Hand-over after the visit to the national postal operator's freight hub

They want low driverless carriers that drive under a loaded stand, lift it and take it away. We supply one stand with each carrier. The hub's driverless forklifts put pallets on the stands, and drivers now lose time waiting for somebody to clear them. The framework tender is for 200 sets a year.

- Load: plastic pallets of 1,200 × 1,000 mm, up to 1,000 kg and 1.4 m tall with the goods, with their centre up to 50 mm off the stand's centre.
- The forklifts set down no higher than 420 mm above the floor.
- Waiting places are 1.6 m square and side by side. A load must keep its heading while the carrier changes direction. A quarter turn may take 5 s.
- The stand must rise at least 40 mm off the floor, within 8 s.
- Travel at 1 m/s laden, over 5 % ramps and 8 mm floor joints.
- Charging bays are 1.4 m long and 1 m wide. Carrier and stand together may weigh 350 kg, the limit of their service lift.
- Eight hours on one charge.
- The floor already has square position codes.
- Dry hall with cardboard dust. People on foot share the lanes, and the tender asks for ISO 3691-4.
- Two people must be able to push a dead carrier out of the lane with its load. The load must not sink by itself if a part of the lift breaks.
- Their own technicians do the service with hand tools. Bought parts must be of standard sizes, because spares are tendered again every few years.

Price counts for about half of the score, so this is a middle-priced machine, neither the cheapest nor a showpiece.

We are a steel fabricator with a machine shop. The budget covers patterns and small moulds, but no press tools and no large moulds for body panels.

## Design

**Height comes first**

The forklift's 420 mm has to hold the stand's frame, the clearance under it and the whole carrier. I make the stand of 50 mm square tube with its underside at 325, so the pallet sits at 375. The carrier's deck is at 295 when lowered, which leaves 30 mm to drive in. A stroke of 80 then lifts the legs 50 mm. At the foot of a 5 % ramp the legs reach 283 mm ahead of the front castors' contact and lose 14 mm, so 50 is enough.

The stand is 1,400 mm square and fits a waiting place, but its diagonal of about 1,980 cannot turn there. So the carrier turns under the load, on a powered turntable. Buttons included, it sweeps a circle of about 1,365 mm, and the legs' inner corners lie on one of 1,725. Over its bumpers it measures 1,250 × 900.

With the load's centre 50 mm off, one inner cross rail takes 611 kg, spread over the pallet's 1,000 mm. That puts 3.0 kN on each end, 672 mm from the middle, and bends the rail with 3.0 × (0.672 − 0.25) = 1.27 kN m. Walls of 2.5 mm, with a section modulus of 6.8 cm³, would reach about 190 of S235's 235 MPa and leave little for a hard set-down. So the cross rails and long rails have walls of 4 mm, which gives 1,270 / 9.5 = 134 MPa. The short bars between them carry little and stay at 2.5.

**Keeping grip without crushing the empty carrier**

Carrier, stand and load come to 1,337 kg. A 5 % ramp with 2 % rolling drag needs 1,337 × 9.81 × 0.07 = 918 N, or 46 N m on each of two 200 mm drive wheels. A 2.4 N m servo motor through 25:1 gives 54 N m after losses, and 1.2 m/s.

Sprung drive wheels are the usual answer. At a friction of 0.4 each would need about 1,100 N of spring force. The empty carrier weighs only 2.66 kN, so the springs would nearly lift it off its castors. Instead, each drive wheel shares a rocker with a front castor, and the load itself presses the wheel down. The pivot is 246 mm ahead of the wheel and 156 behind the castor's contact. It carries 4.0 kN laden, of which 1.56 kN reaches the wheel; with the drive's own weight that makes about 1,740 N. Two wheels then grip with 1,390 N at 0.4.

The rocker swings 2.5° each way between rubber rings. The ramp's foot needs 1.9° and an 8 mm joint 1.4°.

The pivots are also the front tipping line, so they lie far forward and 195 mm high. With the load's centre at 1,125 and 50 forward, the rear castors lift at about 2.7 m/s². The drives' peak of 150 N m each gives 3,000 / 1,337 = 2.24, taken as 2.3 from here on, and the spring brakes 1.8 at most. On the level the spring brakes stop the carrier from 1.2 m/s in about 0.48 m, or 0.69 m where the wheels skid at 0.4. The scanner fields must use the longer one, plus reaction time, and more still down a ramp.

**Lifting 1.1 tonnes from a flat start**

Load, stand and deck weigh 10.9 kN. A scissor lying at 10° would need 10.9 / tan 10° = 62 kN from its actuator. One central screw would block the camera's view of the floor codes and would need heavy guides against tilting. I take three 25 × 5 ball screws on a radius of 190.

Braking at the drives' peak moves the load's resultant 226 mm off centre at deck height (50 + 750 × 2.3 / 9.81). The stand's inner rails rest on the deck at 224 and are flat out to 241, which leaves only 15. Rolling drag would bring such a stop to (3,000 + 262) / 1,337 = 2.44 m/s² and leave under 5. So the wheel drives' speed ramp is set to 1.3 m/s², on the level and on slopes alike. A 5 % slope adds 0.49, and the resultant then lies at 50 + 750 × 1.79 / 9.81 = 187; the spring brakes' 1.8 puts it at 188. A stop on the drives takes 0.55 m, less than the 0.69 that the scanner fields allow for. The drives keep their peak for climbing floor joints.

The lift is sized for that peak. At the guides, 895 mm below the load's centre, the offset is then 260 mm, a moment of 2.55 kN m. The front screw takes 10.9 / 3 + 2 × 2.55 / (3 × 0.19) = 12.6 kN, and in a reverse stop it is pulled with about 5 kN. So each screw runs in a clamped pair of angular contact bearings that holds both ways.

A 400 W servo with a 15:1 gearbox gives 16 kN at 16 mm/s. Ball screws run back under load, so a broken belt must not free one. Two toothed belts side by side share about 320 N; either holds the load alone, and a sensor watches each. The motor's 2 N m brake holds 38 kN at the nuts. Three hardened 25 mm posts in ball bushes take the side loads and carry both end stops.

The turntable is a sealed slewing ring with a 480 mm raceway, driven 200:1 by the same type of motor. Load and stand have about 227 kg m² of inertia; reaching 30°/s in one second takes 119 N m, and 150 is available. No cable crosses this joint.

**What our shop can make**

The chassis is mostly 6 mm laser-cut S235, and its main walls locate themselves by tabs. The eight seats for the lift plate are milled level after welding, so the plate's flatness doesn't depend on the weld. The lift plate is ground on both faces. The deck is aluminium.

The body skins are 1.5 and 2 mm sheet, laser-cut and rolled at the corners. Formed plastic would need the large moulds that we can't buy. The corner radius of 160 keeps the rolling easy. The wheel hubs repay a pattern: sand-cast iron, with a polyurethane tread from a small mould. Bearing blocks, sleeves and posts are turned.

Motors, gearboxes, screws, bearings, belts and castors are bought, with standard faces where there are standards.

**Wiring around a moving deck**

Leads that run past the lift lie in covered ducts on the chassis webs, 18 mm below the lowered deck skirt. A sheet guard keeps the rear wiring away from that skirt. Loops to the rockers and the platform are tied at both ends.

A safety scanner looks out at each end through a 216 mm window, which gives it about 135°. The carried legs stand outside that view in straight travel.

**Assembly and service**

The chassis is welded and coated, then takes castors, rockers, and the lift as one unit. The platform is screwed down on the lower stops while each ball screw still turns freely. This levels the nuts, and only then do the belts go on.

The top covers come off under the lowered deck and open the electrics and the battery, which lifts out past the deck's rim. Belts are changed from below through a hatch. A drive wheel comes out sideways behind its side panel.

**Check against the brief**

- Load of 1,000 kg: drives and lift meet it by the sums above. In a stop on the spring brakes the load's resultant stays 53 mm inside the flats of the stand's inner rails, and at the drives' peak, should a floor joint let go, only 15. Both are to be tested. The stand's inner cross rails reach 134 of 235 MPa. I estimate 145 MPa at worst in the chassis. The guide bushes see an estimated 1,270 N against 1,570 static, which is thin. Stand, chassis, lift plate and bushes go to a proof load.
- Set-down height 420: met, 375; the corner lips reach 383.
- Waiting place 1.6 m: met, 1.4 m. Heading kept: met, the carrier's sweep of 1,365 mm passes inside the legs' 1,725. Quarter turn: met, about 4 s.
- Legs 40 mm up within 8 s: met, 50 mm in 5 s plus ramps.
- Speed 1 m/s: met, 1.2. Ramp: met, 46 of 54 N m.
- Joints of 8 mm: the rockers have the swing, but creeping over one stalls the carrier on any floor: the front castors need 2 × 2.44 × √(50² − 42²) / 42 = 3.2 kN, above the drives' 3.0. It must back off for a run-up. Crossing speed is to be tested. Nor can two people push a dead carrier over a joint from standstill, so this stays open: can the operator bevel the joints where a carrier may stop?
- Charging bay: met, 1,250 × 900. Mass: not shown yet. By estimate the parts come to 334 kg and the cables to about 3, together 337 of 350, which leaves only 13 for the screw brakes and flank sensors. Their weight is to be worked out, and a complete set weighed.
- Eight hours: 48 V × 42 Ah is 2,016 Wh, or 10 h at an average of 200 W, and still 8 h when the battery has aged to 80 %. With 36 Ah that would be 6.9 h. The average is to be tested; if it tops 200 W, an aged battery will fall short without charging in breaks. The 24 V electronics take about 91 W and laden travel at 1 m/s 262 W before losses, so 200 W covers such travel for at most (200 − 91) / 262 = 42 % of the time. How much will the carriers drive, and can they charge in breaks? The bay is full, so the case has to stay at 8.7 litres. Thirteen rows of nine 5 Ah cells, 21 mm thick and 70 long, give 2,106 Wh. They stand in two layers of 110 × 264 mm, inside a case of 124 × 370 × 190, which a battery maker has yet to confirm.
- Floor codes: a camera looks down at them through an 80 mm opening. We must ask for their size and spacing, and work out its view from them.
- Dust: the screw nuts have wipers and the slewing ring is sealed. The deck skirt overlaps its collar by only 3 mm at full lift. To be tested.
- ISO 3691-4: to be assessed. The flanks are blind, and a leg crosses the scanners' view during a turn, so turning places must be kept free of people. Each flank needs its own safety sensor that stops the turn, with a field that ends short of the passing legs; its place is to be worked out. The bumper doesn't lead a carried stand; the scanners make every stop in travel, and the bumper guards only the last crawl to the charger.
- Dead carrier: about 262 N of rolling drag plus the gearboxes', to be tested. A button opens the wheel brakes, fed from a service socket if the battery is flat. With no supply at all, a nut on each rocker's stop post jacks the drive wheel off the floor. There is no hand crank for the lift, so without supply the load stays up.
- No sinking: met for a broken belt, missed for the rest of the drive. If the lift's gearbox, its output shaft or the key on it breaks, the ball screws run back and the load comes down. Each ball screw needs its own spring-applied brake of 12.6 × 5 / 2π = 10 N m that also shuts when the screws outrun the motor, and the height for it is to be worked out.
- Service with hand tools: met by layout, but the carrier must be hoisted to change the belts, and set on trestles before anyone reaches under it; times are to be tested.
- Standard spares: met for motors, bearings, ball nuts, bushes and belts. Missed for the gearboxes, slewing ring, castors, battery and electronics, whose sizes differ between makers, and for the ball screws' ends, the pulleys' bores and the bumpers, which are made to our drawing. Will the operator tender these to our drawings?
- Price and 200 sets a year: not costed, and our shop hours per set are not worked out. Both must be before we bid.

**A load that can still come down**

The screw brakes and the flank sensors are not in the model that follows, and both hold up its release.

design.py (build123d, millimetres) builds the pieces and their assembly, and ends with product, the parts list, where each made piece names the folder of its shop programs. Its other words: bodies: what moves as one, the first standing still; joins: how the copies of a body hold; joints: a tree, each at 0 in the pose drawn; stops: copies that meet at the end of a range; couples: gears, screws, belts and cables; rolls: how it runs on the floor; cables: drawn only; order: each copy with the way it comes from, and how far; show: about six seconds of the product at work; along: threaded on before the wire is fixed; carries: the load of its use; yearly: how many are made in a year; spec: the ratings, loads, sizes and flows of such a product; drives: what moves each axis; tools: tool points with their payload; tolerances: datums, sizes and fits that matter, by piece. Part 1 of 4:

FILE: design.py
"""Pallet lifting warehouse AMR for 1,000 kg under its stand: two drive wheels on bogies, four castors, a three-screw lift and a turntable."""

import math

from build123d import *


# Body: +x is forward, +y is left
LENGTH, WIDTH, CORNER_R, TOP_Z, CLEARANCE = 1160, 870, 160, 240, 28
SKIN_T, LID_T = 1.5, 2
SKIRT_H = TOP_Z - LID_T - CLEARANCE
SEAM_X, SEAM_GAP = 140, 1  # the side panels fill the unlit gap
SEAM_SCREW_DX, SEAM_SCREW_Z = 12, (95, 215)
WELL_R, COLLAR_H, COLLAR_ARC = 351, 15, 179  # the collar overlaps the deck's skirt at full lift, and stays 25 under the lowered deck
LID_TAB_W, LID_TAB_L, LID_TAB_T, LID_TAB_HOLE, LID_TAB_X, LID_TAB_Y = 24, 30, 5, 18, 190, 160
WINDOW_W, WINDOW_Z0, WINDOW_Z1, WINDOW_R = 216, 84, 220, 4
PANEL_W, PANEL_Z0, PANEL_Z1, PANEL_SCREW_Y = 264, 76, 150, 124
PANEL_Z = (PANEL_Z0 + PANEL_Z1) / 2
LIGHT_Z, CHANNEL_H, CHANNEL_D, CHANNEL_T = 62, 21, 7, 1.5
TAPE_H, TAPE_T, DIFFUSER_H, DIFFUSER_T, DIFFUSER_OUT, WHITE_W = 12, 3, 17, 3, 7.5, 380  # silicone sealant bonds the diffusers to the LED tape's sleeve, so they can grow in the channel
BUMPER_H, BUMPER_D, BUMPER_Z = 22, 15, 40
# The bumper leads the stop buttons by 17, the lights by 37 at its nose and by 8.5 at the corners, and a carried stand not at all. So the scanners make every stop in travel and creep;
# the bumper alone guards only the last stretch to the charger, at 0.1 m/s, from which the robot stops in 8.
BUMPER_NOSE, BUMPER_SWEEP = 45, 25
LEAD_Y, LEAD_HOLE = -150, 6  # leads of lights and bumpers
BUTTON_Y, STOP_Z, RESET_Z, BUTTON_HOLE, BUTTON_NUT_D = 260, 142, 94, 22.3, 29
STOP_TURN = 8  # the stop buttons sit this far round their corners
ANTENNA_AT, ANTENNA_D, ANTENNA_H = (475, 310), 80, 10
CHARGE_W, CHARGE_H, CHARGE_T, CHARGE_SCREW, CHARGE_HOLE = 76, 60, 12, (30, 20), 44
PAD_W, PAD_H, PAD_T, PAD_R, PAD_SUNK, PAD_Y, PAD_Z, PAD_PITCH = 44, 40, 6, 6, 4, 165, 165, 30
LUG_CRANK, LUG_ROOM, SERVICE_Z = 14, 16, 105

# Chassis
PLATE_T, THICK_T, TAB_L, TAB_H, TAB_PLAY = 6, 10, 40, 5, 0.2
BASE_TOP = CLEARANCE + PLATE_T
BASE_INSET = 2.5
WEB_Y, WEB_L, WEB_H, WEB_TABS = 218, 1000, 118, (-260, -150, 150, 260)
BAY_Y = WEB_Y - PLATE_T / 2
CROSS_X, BULKHEAD_H, BULKHEAD_TABS = 303, 76, (-120, 120)
EAR_W, EAR_H, EAR_HOLE = 60, 168, 22  # lifting and towing eyes, under the top covers
WING_L, WING_TAB = 206, 100
OUTRIGGER, OUTRIGGER_WALL, OUTRIGGER_L = 60, 4, 190
OUTRIGGER_X, OUTRIGGER_TOP = CROSS_X + (PLATE_T - OUTRIGGER) / 2, BASE_TOP + OUTRIGGER
CASTOR_AT, CASTOR_H, CASTOR_D, CASTOR_TRAIL, CASTOR_BOLTS, CASTOR_WELL = (430, 322), 135, 100, 38, 90, 196
FRONT_CASTOR_X, CASTOR_SWAY = 440, 8  # a front castor swings back as it drops
SHELF_X = (CROSS_X + PLATE_T / 2, WEB_L / 2)
SHELF_Y = (WEB_Y + PLATE_T / 2, WEB_Y + PLATE_T / 2 + WING_L)
SHELF_TOP, SHELF_SHIFT, SHELF_CORNER = CASTOR_H + THICK_T, -10, 44
SHELF_HOLES = [(x, y) for x in (-70, 0, 70) for y in (-30, 30)]
GUSSET_L = 144
POST_D, POSTS = 16, [(330, 392), (514, WEB_Y)]
POST_H = TOP_Z - LID_T - BASE_TOP
SEAM_POST_W = 44
TIE_HOLE, TIE_DOWN, TIE_X, ANCHOR_AT, ANCHOR_W, ANCHOR_H = 8, 18, (20, 340, 390), (-382, 242), 24, 54
DUCT_X, DUCT_L, DUCT_H, DUCT_D, DUCT_T, DUCT_HOLES = 172, 276, 40, 15, 1, 240
DUCT_Z = BASE_TOP + WEB_H - DUCT_H / 2
GUARD_T, GUARD_BEND, GUARD_END, GUARD_TOP, GUARD_FOOT_W, GUARD_FOOT_L, GUARD_HOLE_OUT = 2, 25, 106, 234, 26, 49, 40
GUARD_PORT, GUARD_TONGUE = (22, 138), 40
MOTOR_WELL, MOTOR_WELL_X = (100, 76), -225
HATCH_T, HATCH_LAP, HATCH_SCREW_OUT, HATCH_OPEN, HATCH_BAY = 3, 54, 43, 30, 44  # measured outward from the pulleys' axes
SEAT_W, SEAT_H = 30, 45
SEAT_STOCK, SEAT_LIP = 1, 1  # the cutter that levels a seat keeps off the wall, and leaves a lip there beside the lift plate
SEATS = [(x, s * (BAY_Y - SEAT_W / 2)) for x in (-205, -35, 150) for s in (1, -1)] + [(s * (CROSS_X - PLATE_T / 2 - SEAT_W / 2), 0) for s in (1, -1)]
SEAT_TURNS = 3 * (0, 180) + (-90, 90)  # each lip lies against its web or bulkhead

# Drive wheels and rockers
# Each rocker is a bogie with a drive wheel and a front castor, so the wheels' load grows with the payload: 1,740 N each laden, 430 N empty.
# Its swing keeps all six wheels down on a 5 % ramp and over a 10 sill.
# The pivots are the body's front tipping line, so they lie far forward and high. With 1,000 kg at 1,150 the rear castors stay down to 3.2 m/s2,
# to 2.6 with the load 60 forward and to 2.2 with it 100 forward; the spring brakes give 1.8 at most, drag included.
WHEEL_D, WHEEL_W, TRACK, TREAD_T, TREAD_CROWN = 200, 55, 760, 8, 0.4
AXLE_Z = WHEEL_D / 2
HUB_D, HUB_DISH, HUB_DRAFT, HUB_BOSS, HUB_WEB, HUB_PILOT, HUB_PCD = WHEEL_D - 2 * TREAD_T, 170, 3, 76, 12, 30, 52
GROOVE_W, GROOVE_DEEP, GROOVE_OUT, DIMPLE_D, DIMPLE_DEEP, DIMPLES = 4, 2, 14, 10, 3, 12  # they key the tread to the rim
ARM_T, ARM_Y, ARM_HALF, NOSE_D, NOSE_L, DRIVE_BOLTS = 15, 337.5, 52, 85, 42, 80
ARM_RISE, ARM_CREST, ARM_TIP, ARM_TIP_H, ARM_EYE = 120, 44, 490, 13, 32
DRIVE_Y = ARM_Y - ARM_T / 2
HUB_Y = DRIVE_Y + NOSE_L
HUB_IN = HUB_Y - (TRACK - WHEEL_W) / 2
PIVOT_X, PIVOT_Z, PIN_D, PIN_PLAY, PIN_L = OUTRIGGER_X - OUTRIGGER / 2, 195, 20, 0.04, 130
BARREL_D, BARREL_L, BUSH_D, BUSH_L, BUSH_FLANGE, BUSH_T = 40, 90, 26, 20, 32, 3
LUG_R, LUG_LAP, LUG_DY = 26, 44, BARREL_L / 2 + BUSH_T + 0.5 + THICK_T / 2
KEEPER_W, KEEPER_H, KEEPER_BITE, KEEPER_HOLES = 30, 52, 4, [(24, -16), (24, 16)]
PIN_SLOT, PIN_END = PLATE_T + 0.2, 11
CARRIER_T, CARRIER_W, CARRIER_HEEL, CARRIER_NECK = 12, CASTOR_BOLTS + 26, 296, 32
STOP_Y, STOP_GAP, STOP_SLOT, RING_D, RING_T = 303, 3, (22, 16), 40, 6
STOP_FOOT, STOP_PILOT, STOP_PILOT_L, STOP_COLLAR_T, STOP_STEM, STOP_STEM_L, STOP_THREAD, STOP_WASHER_T = 20, 12, 3, 6, 12, 53, 34, 3
STOP_X, STOP_SEAT = OUTRIGGER_X + (OUTRIGGER + STOP_FOOT) / 2, CASTOR_H - STOP_GAP - RING_T - BASE_TOP
STOP_ROOM = 2 * (STOP_GAP + RING_T) + CARRIER_T
ROCKER_SWING = round(math.degrees(math.asin(STOP_GAP / (STOP_X - PIVOT_X))), 1)
DRIVE_RATIO = 25

# Motors and right-angle gearboxes
BIG_MOTOR = dict(frame=80, length=180, pilot=70, pcd=90, hole=6.6, flange=10, shaft=19, key=6, reach=35, bolt=6, plug=108)  # 750 W servo flange
SMALL_MOTOR = dict(frame=60, length=150, pilot=50, pcd=70, hole=5.5, flange=8, shaft=14, key=5, reach=30, bolt=5, plug=110)  # 400 W servo flange
BIG_BOX = dict(cube=90, depth=58, inlet=82, journal=50, motor=BIG_MOTOR, plugs=1)
LIFT_BOX = dict(cube=62, depth=76, inlet=70, journal=25, motor=SMALL_MOTOR, plugs=-1, flange=(64, 92), holes=(22, 38), pilot=40, shaft=15, key=5, sunk=3)
TURN_BOX = dict(cube=76, depth=70, inlet=80, journal=30, motor=SMALL_MOTOR, plugs=1, flange=(76, 104), holes=(26, 45), pilot=60, shaft=20, key=6, sunk=3.5)
BOX_FLANGE_T, KEY_L, END_TAP = 10, 32, 15  # DIN 6885 keys

# Lift, heights as lowered
STROKE, RAISED, LEAD, LIFT_RATIO = 80, 30, 5, 15
LIFT_R, SCREW_ANGLES, GUIDE_ANGLES = 190, (0, 120, 240), (60, 180, 300)
LIFT_PLATE_Z, LIFT_PLATE_T, LIFT_PLATE_L, LIFT_PLATE_W = BASE_TOP + SEAT_H, 11, 596, 426
LIFT_TOP = LIFT_PLATE_Z + LIFT_PLATE_T
BEARING_BORE, BEARING_D, BEARING_W = 17, 40, 12  # 7203 bearings
BLOCK_D, BLOCK_H, BLOCK_PILOT, BLOCK_PILOT_L, BLOCK_PCD, BLOCK_THROAT, BLOCK_SEAT = 74, 20, 48, 11, 60, 34, -6
CAP_T, CAP_SPIGOT, CAP_SCREW_SUNK, CAP_FLAT, CAP_FLAT_ANGLE, M5_BORE = 10, 2.3, 7, 31.5, 30, 9.5
SHOULDER_Z = LIFT_TOP + BLOCK_SEAT + 2 * BEARING_W
SCREW_D, SCREW_L, SCREW_END = 25, 156, 70
THREAD_UNDER = 2  # the M17 x 1 runs on under the lower bearing, so the lock nut clamps the narrowest pair
NUT_D, NUT_FLANGE, NUT_PCD = 40, 62, 51  # SFU 2505 nut and LMF 25 bush
NUT_L, NUT_FLANGE_T, NUT_FLATS, NUT_HOLES = 51, 10, 48, (0, 45, 135, 180, 225, 315)
SLIDER_L, SLIDER_FLANGE_T, FLANGE_LAND = 59, 8, 3
NUT_Z, SLIDER_Z, PLATFORM_Z, SLEEVE_FLAT = 136, 128, 230, 25
LEDGE_BORE, LEDGE_T, LEDGE_GAP, TOP_WASHER_T = 26, 6, 1, 8
LEDGE_TOP = SLIDER_L - SLIDER_FLANGE_T + LEDGE_GAP + LEDGE_T
SPIGOT_D, SPIGOT_L, SPIGOT_BORE, SPIGOT_PLAY, SLEEVE_ROOF, DOWEL_D, DOWEL_L, DOWEL_SUNK = 36, 4, 32, 0.2, 6, 4, 12, 8
FOOT_D, FOOT_PILOT, FOOT_PILOT_L, FOOT_PCD, ROD_D = 48, 16, 9, 34, 25
FOOT_H = SLIDER_Z - SLIDER_FLANGE_T - LIFT_TOP
GUIDE_POST_H = SLIDER_Z + LEDGE_TOP + STROKE - LIFT_TOP
WASHER_D, WASHER_T = 30, 6
PULLEY_TEETH, PULLEY_Z, PULLEY_L = 40, 37, 19
BELT_PITCH, BELT_W, BELT_BACK, BELT_LAND, BELT_TOOTH = 5, 15, 1.2, 0.6, 1.9  # two HTD 5M belts share 320 N; either holds the load alone, and a switch watches each
BELT_Z, PULLEY_TOP = PULLEY_Z + PULLEY_L, PULLEY_Z + 2 * PULLEY_L
BELT_LEVELS = [BELT_Z - PULLEY_L / 2, BELT_Z + PULLEY_L / 2]
LIFT_DRIVE_R, LIFT_DRIVE_ANGLE = 280, 210
IDLER_AT, IDLER_D, IDLER_W, IDLER_THROW = (-166, -159), 44, 36, 3.5  # its eccentric takes up stock belts 1380 long
IDLER_BORE, IDLER_SEAT, IDLER_BEARING_W = 20, 37, 13  # 3904 bearing
IDLER_COLLAR, IDLER_SHOULDER, IDLER_L, IDLER_HEX, IDLER_HEX_H = 28, 24, 41, 17, 7
CLIP_GROOVE, CLIP_SLOT, CLIP_T = 19, 1.3, 1.2  # DIN 471 circlip 20
IDLER_DROP = LIFT_PLATE_Z - BELT_Z - IDLER_BEARING_W / 2
BRACKET_T, BRACKET_W, BRACKET_FOOT, BRACKET_H, BRACKET_X = 3, 34, 34, 132, 147
BRACKET_HOLES, BRACKET_SLOT = [(-22, -9), (-22, 9)], 4  # the slots set the switches' gap
SWITCH_HOLES, SWITCH_T, SWITCH_GAP, SWITCH_EARLY = 18, 10, 2, 2
SWITCH_Z = [z - LIFT_TOP for z in (NUT_Z - NUT_FLANGE_T + SWITCH_EARLY, NUT_Z + STROKE - SWITCH_EARLY)]  # the nut's flange trips them just before the stops
MONITOR_R, MONITOR_ANGLE, MONITOR_ALONG, MONITOR_H, MONITOR_LEADS, MONITOR_LEAD_HOLE = 142, 60, -70, 42, (-2, -30), 20
MONITOR_Z = [LIFT_PLATE_Z - z for z in BELT_LEVELS]
LENS_HOLE, CAMERA_EARS, EYE_D, PANE_D, PANE_T = 44, 66, 80, 100, 3

# Turntable, heights as lowered
PLATFORM_T, PLATFORM_R, PILOT_H = 15, 240, 2
SLEW_Z = PLATFORM_Z + PLATFORM_T - PILOT_H
SLEW_BORE, SLEW_RACE, SLEW_D, SLEW_H, SLEW_STEP, SLEW_PCD_IN, SLEW_PCD_OUT, SLEW_BOLTS = 420, 480, 524, 30, 5, 450, 502, 12
MODULE, SLEW_TEETH, PINION_TEETH, BACKLASH, TURN_RATIO = 3, 180, 18, 0.2, 20  # the motor's brake gives 400 N m at the deck, less than the drive's peak
PINION_R, PINION_ANGLE, PINION_W, PINION_UP = MODULE * (SLEW_TEETH + PINION_TEETH) / 2, 154, 24, 16
PINION_HUB_D, PINION_HUB_L = 36, 12
OPENING_R, OPENING_AT = 50, 140
DECK_Z, DECK_D, DECK_T, DECK_PAD_T, DECK_GROOVE = SLEW_Z + SLEW_STEP + SLEW_H, 720, 12, 5, 474
APRON_D, APRON_T, APRON_H = 690, 2, 108
HOME_R, HOME_PIN_D, HOME_PIN_L, HOME_PIN_HOLE = 120, 8, 30, 7.97

# Electrics
BAY_T, BAY_X, BAY_W, BAY_DEPTH, BAY_FOOT = 2, 494, 228, 82, 44
BAY_TOP, BAY_SCREWS = 219, [(524, -85), (524, 85)]
SCANNER_Z, SCANNER_HOLES = 92, [(y, z) for y in (-28, 28) for z in (104, 136)]
DEPTH_X, DEPTH_HOLES = 562, 45
BATTERY_X, BATTERY_L, BATTERY_W, BATTERY_H = 426, 124, 370, 190  # it lifts out past the deck's rim
TRAY_T, TRAY_H, TRAY_W, STRAP_W, STRAP_HOLES = 2, 40, 418, 60, [(x, y) for x in (-18, 18) for y in (-200, 200)]
CUSHION_W, CUSHION_L, CUSHION_T, CUSHION_FITTED, CUSHION_Y = 50, 30, 6, 4, 160
POWER_X, POWER_L, POWER_W, POWER_T = -402, 176, 410, 6
POWER_TOP = BASE_TOP + POWER_T
POWER_HOLES = [(x, y) for x in (-75, 75) for y in (-22, 118)]
SERVO_Y, SERVO_EARS = (-180, -138, -96, -54), 158
CONTACTOR_AT, CONTACTOR_EARS = [(-44, 14), (44, 14)], 68
FUSE_Y, BUS_Y, BLOCK_EARS, CONVERTER_Y = 64, 108, 104, 166
RESISTOR_AT, RESISTOR_HOLES = (73, 76), [(9.9, 9.15), (-9.9, -9.15)]  # HS25 housing
RELAY_AT, RELAY_EARS = (-73, 76), 60
CHARGE_SWITCH_AT, SOUNDER_AT, SOUNDER_EARS, CONTROLLER_AT = (-535, -166), (-540, -256), 52, (-216, 380)
BOARD_L, BOARD_W, BOARD_T, BOARD_R, STANDOFF_H = 152, 90, 1.6, 3, 10
BOARD_PLUGS = {"24 V in": (-50, 36), "RS-485": (50, 36), "rear lights": (-50, -36), "sounder": (-22, -36), "home switch": (22, -36), "front lights": (50, -36)}

# Stand and load
STAND_W, STAND_CLEAR, RAIL, RAIL_WALL, BAR_WALL, LEG, LEG_WALL, LEG_INSET = 1400, 325, 50, 4, 2.5, 75, 3, 15
LIP_T, LIP_L, LIP_H, LEG_PLATE_W, KNEE_W, KNEE_H = 3, 160, 64, 148, 64, 62
FRAME_W = STAND_W - 2 * LIP_T
GRID = (FRAME_W - RAIL) / 3
LEG_TOP = STAND_CLEAR - PLATE_T
PALLET_L, PALLET_W, PALLET_H, PALLET_AT, PALLET_TURN = 1200, 1000, 140, (-15, 60), -4
POCKET_H, POCKET_FLOOR, SIDE_POCKETS, END_POCKETS = 82, 35, (490, 340), (510, 330)  # fork pockets: apart, wide
CELLS, CELL_PITCH, CELL_W, CELL_L, CELL_DEEP = 6, 50, 38, 60, 14  # between the ribs in the end pockets' floors
CARTON_L, CARTON_W, CARTON_H, LAYERS, STACK_X = 562, 375, 120, 10, 20

# Metric screws: pitch, clearance hole, cap head, key
PITCH = {3: 0.5, 4: 0.7, 5: 0.8, 6: 1, 8: 1.25, 10: 1.5, 12: 1.75}
CLEAR = {3: 3.4, 4: 4.5, 5: 5.5, 6: 6.6, 8: 9, 10: 11}
HEAD = {3: 5.5, 4: 7, 5: 8.5, 6: 10, 8: 13, 10: 16}
SOCKET = {3: 2.5, 4: 3, 5: 4, 6: 5, 8: 6, 10: 8}
SUNK_HEAD = 2.24
SEAT_TAP, COVER_TAP, POST_TAP, SLEEVE_TAP = 20, 12, 16, 15  # depths of blind threads
LOW = (Align.CENTER, Align.CENTER, Align.MIN)
HIGH = (Align.CENTER, Align.CENTER, Align.MAX)
SIDES = (1, -1)
CORNERS = [(1, 1), (1, -1), (-1, 1), (-1, -1)]


def polar(r, angle):
    return r * math.cos(math.radians(angle)), r * math.sin(math.radians(angle))


def bolt_circle(pcd, count, start=0):
    return [polar(pcd / 2, start + k * 360 / count) for k in range(count)]


def around(r, angle, points):
    """Points given about a place r out at this angle, with their x pointing outward."""
    (c, s), (x0, y0) = polar(1, angle), polar(r, angle)
    return [(x0 + x * c - y * s, y0 + x * s + y * c) for x, y in points]


def square(side):
    return [(sx * side / 2, sy * side / 2) for sx, sy in CORNERS]


def ears(span, y, x=0):
    return [(x + s * span / 2, y) for s in SIDES]


def box_holes(size):
    return [(sx * size["holes"][0], sy * size["holes"][1]) for sx, sy in CORNERS]


def keyway_reach(size):
    """From the axis to the floor of a hub's keyway."""
    return size["shaft"] / 2 - size["sunk"] + size["key"] + 0.3


def section(*points):
    """Half section of a round piece about z, as (diameter, z) corners."""
    with BuildSketch(Plane.XZ) as half:
        Polygon(*[(d / 2, z) for d, z in points], align=None)
    return half.sketch


def blind_thread(m, depth):
    """A tapped hole down from z = 0, drilled three pitches deeper, with the drill's point."""
    core, floor = m - PITCH[m], -depth - 3 * PITCH[m]
    with BuildPart() as hole:
        revolve(section((0, 0), (m, 0), (m, -depth), (core, -depth), (core, floor), (0, floor - 0.3 * core)), Axis.Z)
    return hole.part


def square_tube(side, wall, length):
    with BuildPart() as tube:
        with BuildSketch(Plane.YZ):
            RectangleRounded(side, side, 2 * wall)
            RectangleRounded(side - 2 * wall, side - 2 * wall, wall, mode=Mode.SUBTRACT)
        extrude(amount=length / 2, both=True)
    return tube.part


def gear_outline(teeth):
    """Involute spur teeth of 20 degrees, one of them on +x."""
    pitch_r, pressure = MODULE * teeth / 2, math.radians(20)
    base, root, tip = pitch_r * math.cos(pressure), pitch_r - 1.25 * MODULE, pitch_r + MODULE
    involute = lambda a: math.tan(a) - a
    half = lambda r: math.degrees((math.pi * MODULE / 2 - BACKLASH) / (2 * pitch_r) + involute(pressure) - involute(math.acos(min(base / r, 1))))
    start = max(base, root)
    radii = [start + (tip - start) * f for f in (0, 0.4, 1)]
    edges = []
    for k in range(teeth):
        middle, following = k * 360 / teeth, (k + 1) * 360 / teeth
        for way in (-1, 1):
            edges.append(Edge.make_three_point_arc(*[polar(r, middle + way * half(r)) for r in radii]))
            if root < start:
                edges.append(Edge.make_line(polar(root, middle + way * half(start)), polar(start, middle + way * half(start))))
        edges.append(Edge.make_three_point_arc(polar(tip, middle - half(tip)), polar(tip, middle), polar(tip, middle + half(tip))))
        edges.append(Edge.make_line(polar(root, middle + half(start)), polar(root, following - half(start))))
    return Face(Wire(edges))


# Chassis weldment

BASE_SLOTS = ([(x, s * WEB_Y, 0) for x in WEB_TABS for s in SIDES] + [(s * CROSS_X, y, 90) for y in BULKHEAD_TABS for s in SIDES]
              + [(-CROSS_X, s * (SHELF_Y[0] + WING_TAB), 90) for s in SIDES])
PULLEY_AXES = [polar(LIFT_R, SCREW_ANGLES[0]), polar(LIFT_R, SCREW_ANGLES[1]), polar(LIFT_DRIVE_R, LIFT_DRIVE_ANGLE), polar(LIFT_R, SCREW_ANGLES[2])]
HATCH_EDGES = [(Vector(PULLEY_AXES[k - 1]), Vector(PULLEY_AXES[k]) - Vector(PULLEY_AXES[k - 1])) for k in range(3)]
HATCH_SCREWS = [(round(p.X), round(p.Y)) for start, way in HATCH_EDGES for p in [start + way * f + way.normalized().cross(Vector(0, 0, 1)) * HATCH_SCREW_OUT for f in (0.27, 0.73)]]
SOUNDER_SCREWS, CHARGE_SWITCH_SCREWS = [[(x, y + s * span / 2) for s in SIDES] for (x, y), span in ((SOUNDER_AT, SOUNDER_EARS), (CHARGE_SWITCH_AT, CONTACTOR_EARS))]
SHELF_SCREWS = [(x, y) for x, y in SHELF_HOLES if x]
CONTROLLER_SCREWS = [(CONTROLLER_AT[0] + x, s * CONTROLLER_AT[1] + y) for s in SIDES for x, y in SHELF_SCREWS]
BASE_TAPS = {4: SOUNDER_SCREWS + CHARGE_SWITCH_SCREWS + HATCH_SCREWS + CONTROLLER_SCREWS,
             6: [(s * x, y) for x, y in BAY_SCREWS for s in SIDES] + [(BATTERY_X + x, y) for x, y in STRAP_HOLES] + [(POWER_X + x, y) for x, y in POWER_HOLES]}


def round_the_belt(margin):
    with BuildSketch() as area:
        Polygon(*PULLEY_AXES, align=None)
        offset(amount=margin)
    return area.sketch


def make_base_plate():
    with BuildPart() as plate:
        with BuildSketch():
            RectangleRounded(LENGTH - 2 * BASE_INSET, WIDTH - 2 * BASE_INSET, CORNER_R - BASE_INSET)
            with GridLocations(0, WIDTH, 1, 2):  # the wheels come out sideways
                RectangleRounded(WHEEL_D - 10, WIDTH - TRACK + WHEEL_W + 12, 10, mode=Mode.SUBTRACT)
            with Locations(*[(-CASTOR_AT[0], s * CASTOR_AT[1]) for s in SIDES]):
                Circle(CASTOR_WELL / 2, mode=Mode.SUBTRACT)
            with Locations(*[(FRONT_CASTOR_X - CASTOR_SWAY / 2, s * CASTOR_AT[1]) for s in SIDES]):
                SlotCenterToCenter(CASTOR_SWAY, CASTOR_WELL, mode=Mode.SUBTRACT)
            with Locations(*[(MOTOR_WELL_X, s * (DRIVE_Y - BIG_BOX["depth"])) for s in SIDES]):  # room for the motors' tails while the stop rings give
                RectangleRounded(*MOTOR_WELL, 10, mode=Mode.SUBTRACT)
            with Locations(*[(STOP_X, s * STOP_Y) for s in SIDES]):
                Circle(STOP_PILOT / 2, mode=Mode.SUBTRACT)
            add(round_the_belt(HATCH_OPEN), mode=Mode.SUBTRACT)  # the lift's belts are changed from below
            with Locations(*PULLEY_AXES):
                Circle(HATCH_BAY, mode=Mode.SUBTRACT)
            with Locations(*[Location((x, y), turn) for x, y, turn in BASE_SLOTS]):
                Rectangle(TAB_L + TAB_PLAY, PLATE_T + TAB_PLAY, mode=Mode.SUBTRACT)
            for m, spots in BASE_TAPS.items():
                with Locations(*spots):
                    Circle(m / 2, mode=Mode.SUBTRACT)
        extrude(amount=PLATE_T)
    return plate.part


def make_belt_hatch():
    """z = 0 is its underside."""
    with BuildPart() as hatch:
        extrude(round_the_belt(HATCH_LAP), amount=HATCH_T, dir=(0, 0, 1))
        Hole(EYE_D / 2)  # view of the floor codes
        with Locations(*[Location((x, y, 0), (180, 0, 0)) for x, y in HATCH_SCREWS]):
            CounterSinkHole(CLEAR[4] / 2, 2 * SUNK_HEAD, HATCH_T, 90)
    return hatch.part


DUCT_TAPS = [p for s in SIDES for p in ears(DUCT_HOLES, DUCT_Z - BASE_TOP, s * DUCT_X)]


def make_web():
    end = WEB_L / 2
    ear = [(end, 0), (end, EAR_H), (end - EAR_W, EAR_H), (end - 1.5 * EAR_W, WEB_H)]
    with BuildPart() as web:
        with BuildSketch() as outline:
            Polygon(*ear, *[(-x, z) for x, z in ear[::-1]], align=None)
            fillet(outline.vertices().group_by(Axis.Y)[-1], EAR_HOLE)
            with Locations(*ears(WEB_L - EAR_W, EAR_H - 1.2 * EAR_HOLE)):
                Circle(EAR_HOLE / 2, mode=Mode.SUBTRACT)
            with Locations(*[(x, -TAB_H / 2) for x in WEB_TABS]):
                Rectangle(TAB_L, TAB_H)
            with Locations(*[(s * x, WEB_H - TIE_DOWN) for x in TIE_X for s in SIDES]):  # for cable ties
                Circle(TIE_HOLE / 2, mode=Mode.SUBTRACT)
            with Locations(*DUCT_TAPS):
                Circle(2, mode=Mode.SUBTRACT)  # M4
        extrude(amount=PLATE_T)
    return web.part


def make_bulkhead():
    with BuildPart() as bulkhead:
        with BuildSketch():
            Rectangle(2 * BAY_Y, BULKHEAD_H, align=(Align.CENTER, Align.MIN))
            with Locations(*[(y, -TAB_H / 2) for y in BULKHEAD_TABS]):
                Rectangle(TAB_L, TAB_H)
        extrude(amount=PLATE_T)
    return bulkhead.part


def make_wing():
    with BuildPart() as wing:
        with BuildSketch():
            Rectangle(WING_L, WEB_H, align=(Align.MIN, Align.MIN))
            with Locations((WING_TAB, -TAB_H / 2)):
                Rectangle(TAB_L, TAB_H)
        extrude(amount=PLATE_T)
    return wing.part


def make_outrigger():
    """Takes a rocker's load from the pivot lugs to the web and the bulkhead."""
    return square_tube(OUTRIGGER, OUTRIGGER_WALL, OUTRIGGER_L)


GUARD_R, GUARD_FOOT_AT = WELL_R + GUARD_T, GUARD_END - GUARD_FOOT_W / 2
GUARD_SCREWS = [(round(x), round(y)) for s in SIDES for x, y in around(GUARD_R, s * GUARD_BEND, [(GUARD_HOLE_OUT, s * GUARD_FOOT_AT)])]
SHELF_TAPS = [(SHELF_SHIFT + x, y) for x, y in SHELF_HOLES] + [(GUARD_SCREWS[0][0] - CASTOR_AT[0], GUARD_SCREWS[0][1] - CASTOR_AT[1])]


def make_castor_plate():
    """Its origin is on a rear castor's swivel axis; turned over, it serves the other hand."""
    (x0, x1), (y0, y1) = [x - CASTOR_AT[0] for x in SHELF_X], [y - CASTOR_AT[1] for y in SHELF_Y]
    with BuildPart() as plate:
        with BuildSketch():
            Polygon((x0, y0), (x1, y0), (x1, y1 - SHELF_CORNER), (x1 - SHELF_CORNER, y1), (x0, y1), align=None)
            with Locations(*square(CASTOR_BOLTS)):
                Circle(4, mode=Mode.SUBTRACT)  # M8
            with Locations(*SHELF_TAPS):
                Circle(2, mode=Mode.SUBTRACT)  # M4
            with Locations(Vector(POSTS[0]) - Vector(CASTOR_AT)):
                Circle(POST_D / 2 + TAB_PLAY, mode=Mode.SUBTRACT)
        extrude(amount=THICK_T)
    return plate.part


def make_castor_gusset():
    with BuildPart() as gusset:
        with BuildSketch():
            Rectangle(GUSSET_L, CASTOR_H - BASE_TOP)
            SlotOverall(100, 56, mode=Mode.SUBTRACT)
        extrude(amount=PLATE_T)
    return gusset.part


def make_pivot_lug():
    """It stands on the base plate and hooks over the outrigger."""
    foot, lap = BASE_TOP - PIVOT_Z, OUTRIGGER_TOP - PIVOT_Z
    with BuildPart() as lug:
        with BuildSketch() as outline:
            Polygon((-LUG_R, foot), (0, foot), (0, lap), (LUG_LAP, lap), (LUG_LAP - 4, LUG_R), (-LUG_R, LUG_R), align=None)
            fillet(outline.vertices().group_by(Axis.Y)[-1].sort_by(Axis.X)[-1], 6)
            fillet(outline.vertices().group_by(Axis.X)[0].sort_by(Axis.Y)[-1], LUG_R)
            Circle(PIN_D / 2, mode=Mode.SUBTRACT)
            with Locations(*KEEPER_HOLES):
                Circle(3, mode=Mode.SUBTRACT)  # M6
        extrude(amount=THICK_T)
    return lug.part


def make_cable_anchor():
    """Holds the fixed end of a rocker's cable loops."""
    with BuildPart() as anchor:
        with BuildSketch() as outline:
            Rectangle(ANCHOR_W, ANCHOR_H, align=(Align.CENTER, Align.MIN))
            fillet(outline.vertices().group_by(Axis.Y)[-1], 5)
            with Locations((0, ANCHOR_H - TIE_DOWN)):
                Circle(TIE_HOLE / 2, mode=Mode.SUBTRACT)
        extrude(amount=PLATE_T)
    return anchor.part


def make_lift_seat():
    with BuildPart() as seat:
        Box(SEAT_W, SEAT_W, SEAT_H, align=LOW)
        with Locations((0, (SEAT_W - SEAT_LIP) / 2, SEAT_H)):
            Box(SEAT_W, SEAT_LIP, SEAT_STOCK, align=LOW)
        with Locations((0, 0, SEAT_H)):
            add(blind_thread(10, SEAT_TAP), mode=Mode.SUBTRACT)
    return seat.part


STOP_TOP = STOP_SEAT + STOP_STEM_L
STOP_BASE = [(STOP_PILOT - 1.2, -STOP_PILOT_L), (STOP_PILOT - TAB_PLAY, 0.5 - STOP_PILOT_L), (STOP_PILOT - TAB_PLAY, 0), (STOP_FOOT, 0), (STOP_FOOT, STOP_SEAT - STOP_COLLAR_T), (RING_D, STOP_SEAT - STOP_COLLAR_T)]
STOP_SPINDLE = [(RING_D, STOP_SEAT), (STOP_STEM, STOP_SEAT), (STOP_STEM, STOP_TOP - 1.2), (STOP_STEM - 2.4, STOP_TOP)]


def make_stop_post():
    """Welded against the outrigger, it ends the rocker's swing both ways. Screwed right down, its nut jacks the drive wheel off the floor, and the robot rolls on its castors."""
    with BuildPart() as post:
        revolve(section((0, -STOP_PILOT_L), *STOP_BASE, *STOP_SPINDLE, (0, STOP_TOP)), Axis.Z)  # M12
    return post.part


def make_cover_post():
    with BuildPart() as post:
        Cylinder(POST_D / 2, POST_H, align=LOW)
        with Locations((0, 0, POST_H)):
            add(blind_thread(5, COVER_TAP), mode=Mode.SUBTRACT)
    return post.part


SEAM_HOLES = [(s * SEAM_SCREW_DX, z - BASE_TOP) for s in SIDES for z in SEAM_SCREW_Z]


def make_seam_post():
    with BuildPart() as post:
        with BuildSketch():
            Rectangle(SEAM_POST_W, TOP_Z - LID_T - 4 - BASE_TOP, align=(Align.CENTER, Align.MIN))
            with Locations(*SEAM_HOLES):
                Circle(2.5, mode=Mode.SUBTRACT)  # M5
        extrude(amount=PLATE_T)
    return post.part


# Rockers and wheels

ARM_PIVOT = (PIVOT_X, PIVOT_Z - AXLE_Z)


def make_rocker_arm():
    """Its origin is on the wheel's axis; it arches over the outrigger to the front castor."""
    under = CASTOR_H - AXLE_Z
    seat, crest = under + CARRIER_T, ears(ARM_CREST, ARM_PIVOT[1] + ARM_EYE, PIVOT_X)
    with BuildPart() as arm:
        with BuildSketch() as outline:
            Polygon((-ARM_HALF, -ARM_HALF), (ARM_HALF, -ARM_HALF), (CARRIER_HEEL, under), (CARRIER_HEEL, seat), (ARM_TIP, seat), (ARM_TIP, seat + ARM_TIP_H),
                    *crest, (ARM_RISE, ARM_HALF), (-ARM_HALF, ARM_HALF), align=None)
            fillet(outline.vertices().group_by(Axis.Y)[-1], ARM_EYE)
            with Locations(ARM_PIVOT):
                Circle((BARREL_D + TAB_PLAY) / 2, mode=Mode.SUBTRACT)
            Circle(NOSE_D / 2, mode=Mode.SUBTRACT)
            with Locations(*square(DRIVE_BOLTS)):
                Circle(CLEAR[8] / 2, mode=Mode.SUBTRACT)
        extrude(amount=ARM_T)
    return arm.part


def make_rocker_barrel():
    with BuildPart() as barrel:
        Cylinder(BARREL_D / 2, BARREL_L)
        Hole(BUSH_D / 2)
        chamfer(barrel.edges().filter_by(GeomType.CIRCLE), 0.5)
    return barrel.part


def make_castor_carrier():
    """Its origin is on a front castor's swivel axis; turned over, it serves the other hand."""
    heel, half = CARRIER_HEEL - FRONT_CASTOR_X, CARRIER_W / 2
    with BuildPart() as carrier:
        with BuildSketch() as outline:
            Polygon((heel, -half), (half, -half), (half, half), (-half, half), (-1.5 * half, CARRIER_NECK), (heel, CARRIER_NECK), align=None)
            fillet(outline.vertices(), 6)
            with Locations(*square(CASTOR_BOLTS)):
                Circle(4, mode=Mode.SUBTRACT)  # M8
            with Locations((STOP_X - FRONT_CASTOR_X, STOP_Y - CASTOR_AT[1])):
                SlotOverall(*STOP_SLOT, mode=Mode.SUBTRACT)
        extrude(amount=CARRIER_T)
    return carrier.part


def make_pivot_pin():
    """z = 0 is at the outer lug's face, where the keeper's slot begins."""
    with BuildPart() as pin:
        with Locations((0, 0, PIN_END)):
            Cylinder((PIN_D - PIN_PLAY) / 2, PIN_L, align=HIGH)
        chamfer(pin.edges().filter_by(GeomType.CIRCLE), 1)
        with Locations((PIN_D / 2 - KEEPER_BITE, 0, 0)):
            Box(PIN_D, PIN_D, PIN_SLOT, align=(Align.MIN, Align.CENTER, Align.MIN), mode=Mode.SUBTRACT)
    return pin.part


def make_keeper():
    with BuildPart() as keeper:
        with BuildSketch():
            with Locations((PIN_D / 2 - KEEPER_BITE + 0.2, 0)):
                RectangleRounded(KEEPER_W, KEEPER_H, 4, align=(Align.MIN, Align.CENTER))
            with Locations(*KEEPER_HOLES):
                Circle(CLEAR[6] / 2, mode=Mode.SUBTRACT)
        extrude(amount=PLATE_T)
    return keeper.part


def make_stop_ring():
    """90 Shore A."""
    with BuildPart() as ring:
        Cylinder(RING_D / 2, RING_T, align=LOW)
        Hole(STOP_STEM / 2 - 0.2)  # it grips the stem
    return ring.part


HUB_OUT, HUB_LEAN = WHEEL_W - HUB_IN, 2 * math.tan(math.radians(HUB_DRAFT))
HUB_INSIDE = [(HUB_BOSS, 0), (HUB_BOSS + 4, 1), (HUB_DISH - 12, 1), (HUB_DISH - HUB_LEAN * (HUB_IN - 4), -4), (HUB_DISH, -HUB_IN)]
HUB_OUTSIDE = [(HUB_DISH, HUB_OUT), (HUB_DISH - HUB_LEAN * (HUB_OUT - HUB_WEB - 4), HUB_WEB + 4), (HUB_DISH - 12, HUB_WEB - 1), (HUB_BOSS + 4, HUB_WEB - 1), (HUB_BOSS, HUB_WEB)]

GROOVES = [WHEEL_W / 2 - HUB_IN + s * GROOVE_OUT for s in SIDES]


def make_wheel_hub():
    """z = 0 seats on the gearbox's flange; both dishes stay as cast."""
    with BuildPart() as hub:
        revolve(section((HUB_PILOT + 1, 0), *HUB_INSIDE, (HUB_D, -HUB_IN), (HUB_D, HUB_OUT), *HUB_OUTSIDE, (HUB_PILOT, HUB_WEB), (HUB_PILOT, 0.5)), Axis.Z)
        with Locations(*bolt_circle(HUB_PCD, 6)):
            Hole(CLEAR[8] / 2)
        with BuildSketch(Plane.XZ), Locations(*[(HUB_D / 2, z) for z in GROOVES]):
            Rectangle(2 * GROOVE_DEEP, GROOVE_W)
        revolve(axis=Axis.Z, mode=Mode.SUBTRACT)
        with BuildPart(mode=Mode.PRIVATE) as dimple:
            revolve(section((0, 1), (DIMPLE_D, 1), (DIMPLE_D, -DIMPLE_DEEP), (0, -DIMPLE_DEEP - 0.3 * DIMPLE_D)), Axis.Z)
        with PolarLocations(HUB_D / 2, DIMPLES, 15), Locations(Location((0, 0, HUB_WEB / 2), (0, 90, 0))):
            add(dimple.part, mode=Mode.SUBTRACT)
    return hub.part


def make_wheel_tread():
    """Moulded on the primed rim, it fills the grooves and dimples."""
    shoulder, hub = WHEEL_D - 2 * TREAD_CROWN, make_wheel_hub()
    with BuildPart() as tread:
        revolve(section((HUB_DISH + 1, -HUB_IN), (shoulder, -HUB_IN), (WHEEL_D, WHEEL_W / 2 - HUB_IN), (shoulder, HUB_OUT), (HUB_DISH + 1, HUB_OUT)), Axis.Z)
        fillet(tread.edges().filter_by(GeomType.CIRCLE).filter_by(lambda e: abs(2 * e.radius - shoulder) < 0.01), 2)
        add(hub, mode=Mode.SUBTRACT)
    return tread.part


# Lift

BLOCK_SCREWS = [p for a in SCREW_ANGLES for p in around(LIFT_R, a, bolt_circle(BLOCK_PCD, 4, 45))]
FOOT_SCREWS = [p for a in GUIDE_ANGLES for p in around(LIFT_R, a, bolt_circle(FOOT_PCD, 3))]
CAMERA_SCREWS = [(0, s * CAMERA_EARS / 2) for s in SIDES]
LIFT_PLATE_BORES = {BLOCK_PILOT: [polar(LIFT_R, a) for a in SCREW_ANGLES], LIFT_BOX["pilot"]: [polar(LIFT_DRIVE_R, LIFT_DRIVE_ANGLE)], FOOT_PILOT: [polar(LIFT_R, a) for a in GUIDE_ANGLES]}
IDLER_SCREW = (IDLER_AT[0] + IDLER_THROW, IDLER_AT[1])
LIFT_PLATE_TAPS = {4: CAMERA_SCREWS + [(BRACKET_X + x, y) for x, y in BRACKET_HOLES] + around(MONITOR_R, MONITOR_ANGLE, [(-x, MONITOR_ALONG + y) for x, y in BRACKET_HOLES]),
                   6: around(LIFT_DRIVE_R, LIFT_DRIVE_ANGLE, box_holes(LIFT_BOX)) + [IDLER_SCREW]}


def make_lift_plate():
    """Ground flat on both faces; z = 0 is its underside, from which the blocks and posts are screwed on."""
    x, y = LIFT_PLATE_L / 2, LIFT_PLATE_W / 2
    with BuildPart() as plate:
        with BuildSketch() as outline:
            Polygon((x, -40), (x, 40), (170, y), (-225, y), (-x, 40), (-x, -y), (170, -y), align=None)
            fillet(outline.vertices(), 12)
            Circle(LENS_HOLE / 2, mode=Mode.SUBTRACT)
            with Locations(*[polar(110, a) for a in (90, 150, 210, 270)]):
                Circle(36, mode=Mode.SUBTRACT)
            with Locations(*around(MONITOR_R, MONITOR_ANGLE, [MONITOR_LEADS])):
                Circle(MONITOR_LEAD_HOLE / 2, mode=Mode.SUBTRACT)
            with Locations(*SEATS):
                Circle(CLEAR[10] / 2, mode=Mode.SUBTRACT)
            for d, spots in (*LIFT_PLATE_BORES.items(), *LIFT_PLATE_TAPS.items()):
                with Locations(*spots):
                    Circle(d / 2, mode=Mode.SUBTRACT)
        extrude(amount=LIFT_PLATE_T)
        with Locations(*[Location((x, y, 0), (180, 0, 0)) for x, y in BLOCK_SCREWS + FOOT_SCREWS]):
            CounterSinkHole(CLEAR[6] / 2, 3 * SUNK_HEAD, LIFT_PLATE_T, 90)
    return plate.part


BLOCK_SKIN = [(BLOCK_PILOT - 1.04, -BLOCK_PILOT_L), (BLOCK_PILOT - 0.04, 0.5 - BLOCK_PILOT_L), (BLOCK_PILOT - 0.04, 0), (BLOCK_D, 0), (BLOCK_D, BLOCK_H)]
BLOCK_BORE = [(BEARING_D + 1, BLOCK_H), (BEARING_D, BLOCK_H - 0.5), (BEARING_D, BLOCK_SEAT), (BLOCK_THROAT, BLOCK_SEAT), (BLOCK_THROAT, -BLOCK_PILOT_L)]

CAP_SCREWS = bolt_circle(BLOCK_PCD, 4)


def make_bearing_block():
    with BuildPart() as block:
        revolve(section(*BLOCK_SKIN, *BLOCK_BORE), Axis.Z)
        with Locations(*bolt_circle(BLOCK_PCD, 4, 45)):
            Hole(3)  # M6
        with Locations(*[Location((x, y, 0), (180, 0, 0)) for x, y in CAP_SCREWS]):
            CounterBoreHole(CLEAR[5] / 2, M5_BORE / 2, CAP_SCREW_SUNK, BLOCK_H)
    return block.part


CAP_SKIN = [(BEARING_D - 0.7, 0), (BEARING_D - 0.1, 0.3), (BEARING_D - 0.1, CAP_SPIGOT), (BLOCK_D, CAP_SPIGOT), (BLOCK_D, CAP_T)]


def make_bearing_cap():
    """Its spigot is 0.3 longer than the room over the bearings, so that it clamps their outer rings. Its flats clear the cable ducts, left or right."""
    with BuildPart() as cap:
        revolve(section((BLOCK_THROAT, 0), *CAP_SKIN, (BLOCK_THROAT, CAP_T)), Axis.Z)
        with Locations(*CAP_SCREWS):
            Hole(2.5)  # M5
        for s in SIDES:
            split(bisect_by=Plane.YZ.rotated((0, 0, s * CAP_FLAT_ANGLE)).offset(CAP_FLAT), keep=Keep.BOTTOM)
    return cap.part


POST_FOOT = [(FOOT_PILOT - 1.04, -FOOT_PILOT_L), (FOOT_PILOT - 0.04, 0.5 - FOOT_PILOT_L), (FOOT_PILOT - 0.04, 0), (FOOT_D, 0)]
POST_ROD = [(FOOT_D, FOOT_H), (ROD_D, FOOT_H), (ROD_D, GUIDE_POST_H - 1), (ROD_D - 2, GUIDE_POST_H)]


def make_guide_post():
    """Its foot is the lift's lower stop."""
    with BuildPart() as post:
        revolve(section((0, -FOOT_PILOT_L), *POST_FOOT, *POST_ROD, (0, GUIDE_POST_H)), Axis.Z)
        with Locations(*[Location((x, y, 0), (180, 0, 0)) for x, y in bolt_circle(FOOT_PCD, 3)]):
            add(blind_thread(6, POST_TAP), mode=Mode.SUBTRACT)
        with Locations((0, 0, GUIDE_POST_H)):
            add(blind_thread(8, SEAT_TAP), mode=Mode.SUBTRACT)
    return post.part


def sunk_washer(m, thickness):
    with BuildPart() as washer:
        Cylinder(WASHER_D / 2, thickness, align=LOW)
        with Locations((0, 0, thickness)):
            CounterSinkHole(CLEAR[m] / 2, m * SUNK_HEAD / 2, thickness, 90)
    return washer.part


def make_end_washer():
    return sunk_washer(6, WASHER_T)


def make_stop_washer():
    """The lift's upper stop, on top of each guide post."""
    return sunk_washer(8, TOP_WASHER_T)


NUT_SCREWS, DOWEL_AT, DOWEL_HOLE = bolt_circle(NUT_PCD, 4, 45), (NUT_PCD / 2, 0), DOWEL_D - 0.02
NUT_SLEEVE_L, BUSH_SLEEVE_L = PLATFORM_Z - NUT_Z, PLATFORM_Z - SLIDER_Z


def sleeve_head(length):
    spigot, top = SPIGOT_D - SPIGOT_PLAY, length + SPIGOT_L
    return [(NUT_FLANGE, length - 0.5), (NUT_FLANGE - 1, length), (spigot, length), (spigot, top - 0.6), (spigot - 1.2, top)]


def sleeve_seat(depth, throat):
    return [(NUT_D + 1, 0), (NUT_D, 0.5), (NUT_D, depth), (throat, depth)]


NUT_SEAT, BUSH_SEAT = sleeve_seat(NUT_SLEEVE_L - SLEEVE_ROOF, SPIGOT_BORE), sleeve_seat(LEDGE_TOP - LEDGE_T, LEDGE_BORE)
LEDGE = [(LEDGE_BORE, LEDGE_TOP), (SPIGOT_BORE, LEDGE_TOP)]


def sleeve(length, bore, foot_thread):
    """Carries the platform on a flange; its spigot finds the platform's bore, and a dowel clocks it."""
    with BuildPart() as tube:
        revolve(section((NUT_FLANGE - 1, 0), (NUT_FLANGE, 0.5), *sleeve_head(length), (SPIGOT_BORE, length + SPIGOT_L), *bore[::-1]), Axis.Z)
        with Locations((*DOWEL_AT, length)):
            Hole(DOWEL_HOLE / 2, DOWEL_SUNK + 2)
        for end, m in ((Location((0, 0, length)), 5), (Location((0, 0, 0), (180, 0, 0)), foot_thread)):
            with Locations(end), Locations(*NUT_SCREWS):
                add(blind_thread(m, SLEEVE_TAP), mode=Mode.SUBTRACT)
    return tube.part


def make_bush_sleeve():
    """The stop washer meets its ledge, clear of the ball bush: 38 MPa at the drive's peak."""
    return sleeve(BUSH_SLEEVE_L, BUSH_SEAT + LEDGE, 5)


def make_nut_sleeve():
    """Its flat keeps it out of the lift switches' range; it takes four of the nut's six screw holes."""
    with BuildPart() as body:
        add(sleeve(NUT_SLEEVE_L, NUT_SEAT, 6))
        split(bisect_by=Plane.YZ.offset(-SLEEVE_FLAT))
    return body.part


ROLLER_SEAT = (IDLER_BEARING_W - IDLER_W) / 2

ROLLER_BORE = [(IDLER_SEAT + 1, ROLLER_SEAT), (IDLER_SEAT - 0.02, ROLLER_SEAT + 0.5), (IDLER_SEAT - 0.02, IDLER_BEARING_W), (IDLER_SEAT - 4, IDLER_BEARING_W), (IDLER_SEAT - 4, ROLLER_SEAT + IDLER_W)]


def make_idler_roller():
    """z = 0 is the underside of its bearing."""
    with BuildPart() as roller:
        revolve(section(*ROLLER_BORE, (IDLER_D, ROLLER_SEAT + IDLER_W), (IDLER_D, ROLLER_SEAT)), Axis.Z)
    return roller.part


CLIP_Z = -IDLER_DROP - IDLER_BEARING_W - CLIP_SLOT
AXLE_SEAT = [(IDLER_BORE - 1, -IDLER_L), (IDLER_BORE, 0.5 - IDLER_L), (IDLER_BORE, -IDLER_DROP), (IDLER_SHOULDER, -IDLER_DROP), (IDLER_SHOULDER, -4), (IDLER_COLLAR, -4)]


def make_idler_axle():
    """An eccentric, set from below: a box spanner turns it, and a key through the spanner clamps its collar, z = 0, to the lift plate."""
    with BuildPart() as axle:
        revolve(section((0, -IDLER_L), *AXLE_SEAT, (IDLER_COLLAR, 0), (0, 0)), Axis.Z)
        with BuildSketch(Plane.XY.offset(CLIP_Z)):
            Circle(IDLER_BORE)
            Circle(CLIP_GROOVE / 2, mode=Mode.SUBTRACT)
        extrude(amount=CLIP_SLOT, mode=Mode.SUBTRACT)
        with BuildSketch(Plane.XY.offset(-IDLER_L)):
            Circle(IDLER_BORE)
            RegularPolygon(IDLER_HEX / 2, 6, major_radius=False, mode=Mode.SUBTRACT)
        extrude(amount=IDLER_HEX_H, mode=Mode.SUBTRACT)
        with Locations((IDLER_THROW, 0)):
            Hole(CLEAR[6] / 2)
    return axle.part


def folded(thickness, *corners):
    """Section of folded sheet: its outside runs through the corners, with the metal on their left; the inside radius is one thickness."""
    line = [Vector(*c) for c in corners]
    left = [Vector(0, 0, 1).cross(b - a).normalized() * thickness for a, b in zip(line, line[1:])]
    inner = [line[0] + left[0], *(p + (a + b) / (1 + a.dot(b) / thickness ** 2) for p, a, b in zip(line[1:], left, left[1:])), line[-1] + left[-1]]
    face = Face(Wire.make_polygon(line + inner[::-1]))
    for p, q, a, b in zip(line[1:], inner[1:], left, left[1:]):
        for corner, r in zip((p, q) if a.cross(b).Z > 0 else (q, p), (2 * thickness, thickness)):
            face = face.fillet_2d(r, [face.vertices().sort_by_distance(corner)[0]])
    return face


def switch_screws(levels):
    return [p for z in levels for p in ears(SWITCH_HOLES, z)]


def angle_bracket(height, levels):
    """Holds two flat switches."""
    with BuildPart() as bracket:
        extrude(Plane.XZ * folded(BRACKET_T, (-BRACKET_FOOT, 0), (0, 0), (0, height)), amount=BRACKET_W / 2, both=True)
        with BuildSketch(), Locations(*BRACKET_HOLES):
            SlotCenterToCenter(BRACKET_SLOT, CLEAR[4])
        extrude(amount=BRACKET_T, mode=Mode.SUBTRACT)
        with Locations(Plane.YZ), Locations(*switch_screws(levels)):
            Hole(1.5)  # M3
    return bracket.part


def make_switch_bracket():
    return angle_bracket(BRACKET_H, SWITCH_Z)


def make_monitor_bracket():
    return angle_bracket(MONITOR_H, MONITOR_Z)


# Turntable

SLEEVE_ANGLES = SCREW_ANGLES + GUIDE_ANGLES
SLEEVE_SCREWS = [p for a in SLEEVE_ANGLES for p in around(LIFT_R, a, NUT_SCREWS)]
SLEEVE_DOWELS = [p for a in SLEEVE_ANGLES for p in around(LIFT_R, a, [DOWEL_AT])]
SLEEVE_BORE_DEPTH, PLATFORM_TIE = 8, (0, OPENING_R + TIE_DOWN - OPENING_AT)
PLATFORM_BORES = {SPIGOT_D: [polar(LIFT_R, a) for a in SLEEVE_ANGLES], TURN_BOX["pilot"]: [polar(PINION_R, PINION_ANGLE)]}
HOME_SCREWS = [(HOME_R, s * SWITCH_HOLES / 2) for s in SIDES]
PLATFORM_TAPS = {3: HOME_SCREWS, 6: around(PINION_R, PINION_ANGLE, box_holes(TURN_BOX)), 8: bolt_circle(SLEW_PCD_IN, SLEW_BOLTS, 15)}


def make_platform():
    with BuildPart() as platform:
        with BuildSketch():
            Circle(PLATFORM_R)
            with Locations(Location(polar(PINION_R - 30, PINION_ANGLE), PINION_ANGLE)):  # carries the gearbox
                RectangleRounded(136, 110, 14)
            with PolarLocations(OPENING_AT, 6, 30):
                Circle(OPENING_R, mode=Mode.SUBTRACT)
            for d, spots in (*PLATFORM_BORES.items(), *PLATFORM_TAPS.items(), (CLEAR[DOWEL_D], SLEEVE_DOWELS), (TIE_HOLE, [PLATFORM_TIE])):
                with Locations(*spots):
                    Circle(d / 2, mode=Mode.SUBTRACT)
        extrude(amount=PLATFORM_T)
        with BuildSketch(Plane.XY.offset(PLATFORM_T)):  # seat and pilot of the slewing ring
            Circle(PLATFORM_R + 4)
            Circle(SLEW_BORE / 2 - 0.05, mode=Mode.SUBTRACT)
        extrude(amount=-PILOT_H, mode=Mode.SUBTRACT)
        with Locations(*[(x, y, PLATFORM_T) for x, y in SLEEVE_SCREWS]):
            CounterBoreHole(CLEAR[5] / 2, M5_BORE / 2, SLEEVE_BORE_DEPTH, PLATFORM_T)
    return platform.part


def make_pinion():
    with BuildPart() as pinion:
        extrude(gear_outline(PINION_TEETH), amount=PINION_W, dir=(0, 0, 1))
        Cylinder(PINION_HUB_D / 2, PINION_HUB_L, align=HIGH)
        Hole(TURN_BOX["shaft"] / 2)
        Box(keyway_reach(TURN_BOX), TURN_BOX["key"], 2 * PINION_W, align=(Align.MIN, Align.CENTER, Align.CENTER), mode=Mode.SUBTRACT)
    return pinion.part


DECK_SCREWS = bolt_circle(SLEW_PCD_OUT, SLEW_BOLTS, 15)


def make_deck():
    with BuildPart() as deck:
        Cylinder(DECK_D / 2, DECK_T, align=LOW)
        with BuildSketch():  # register for the slewing ring
            Circle(SLEW_D / 2 + 0.05)
            Circle(DECK_GROOVE / 2, mode=Mode.SUBTRACT)
        extrude(amount=PILOT_H, mode=Mode.SUBTRACT)
        with Locations(*[(x, y, DECK_T) for x, y in DECK_SCREWS]):
            CounterSinkHole(CLEAR[8] / 2, 4 * SUNK_HEAD, DECK_T, 90)
        with Locations((HOME_R, 0)):
            Hole(HOME_PIN_HOLE / 2)
    return deck.part


def make_deck_skirt():
    with BuildPart() as skirt:
        Cylinder(APRON_D / 2, APRON_H, align=LOW)
        Hole(APRON_D / 2 - APRON_T)
    return skirt.part


def make_camera_window():
    with BuildPart() as window:
        Cylinder(PANE_D / 2, PANE_T, align=LOW)
    return window.part


def make_deck_pad():
    with BuildPart() as pad:
        with BuildSketch():
            Circle(DECK_D / 2 - 2)
            with Locations(*DECK_SCREWS):
                Circle(11, mode=Mode.SUBTRACT)
        extrude(amount=DECK_PAD_T)
    return pad.part


# Covers and lights: built for the front, about the body's centre

HOOD_X = SEAM_X + SEAM_GAP / 2
FACE = Plane.YZ.offset(LENGTH / 2)
STOP_FACE = Pos(LENGTH / 2 - CORNER_R, WIDTH / 2 - CORNER_R, STOP_Z) * Rot(0, 0, STOP_TURN) * Plane.YZ.offset(CORNER_R).location
SKIRT_SCREWS = [(SEAM_X + SEAM_SCREW_DX, z) for z in SEAM_SCREW_Z]
LEAD_HOLES = [(LEAD_Y, z, LEAD_HOLE) for z in (LIGHT_Z, BUMPER_Z)]
CHARGE_SCREWS = [(sy * CHARGE_SCREW[0], sz * CHARGE_SCREW[1]) for sy, sz in CORNERS]
FRONT_HOLES = LEAD_HOLES + [(BUTTON_Y, RESET_Z, BUTTON_HOLE)] + [(s * PANEL_SCREW_Y, PANEL_Z, CLEAR[4]) for s in SIDES]
REAR_HOLES = (LEAD_HOLES + [(y, z, BUTTON_HOLE) for y, z in ((-BUTTON_Y, STOP_Z), (-BUTTON_Y, RESET_Z), (-PAD_Y, SERVICE_Z))]
              + [(s * PAD_Y, PAD_Z, CHARGE_HOLE) for s in SIDES] + [(s * PAD_Y + y, PAD_Z + z, CLEAR[5]) for s in SIDES for y, z in CHARGE_SCREWS])


def band(inner, outer):
    """Plan of a strip that runs round the front, between two distances from the body's skin."""
    with BuildSketch() as strip:
        RectangleRounded(LENGTH + 2 * outer, WIDTH + 2 * outer, CORNER_R + outer)
        RectangleRounded(LENGTH + 2 * inner, WIDTH + 2 * inner, CORNER_R + inner, mode=Mode.SUBTRACT)
        split(bisect_by=Plane.YZ.offset(HOOD_X))
    return strip.sketch
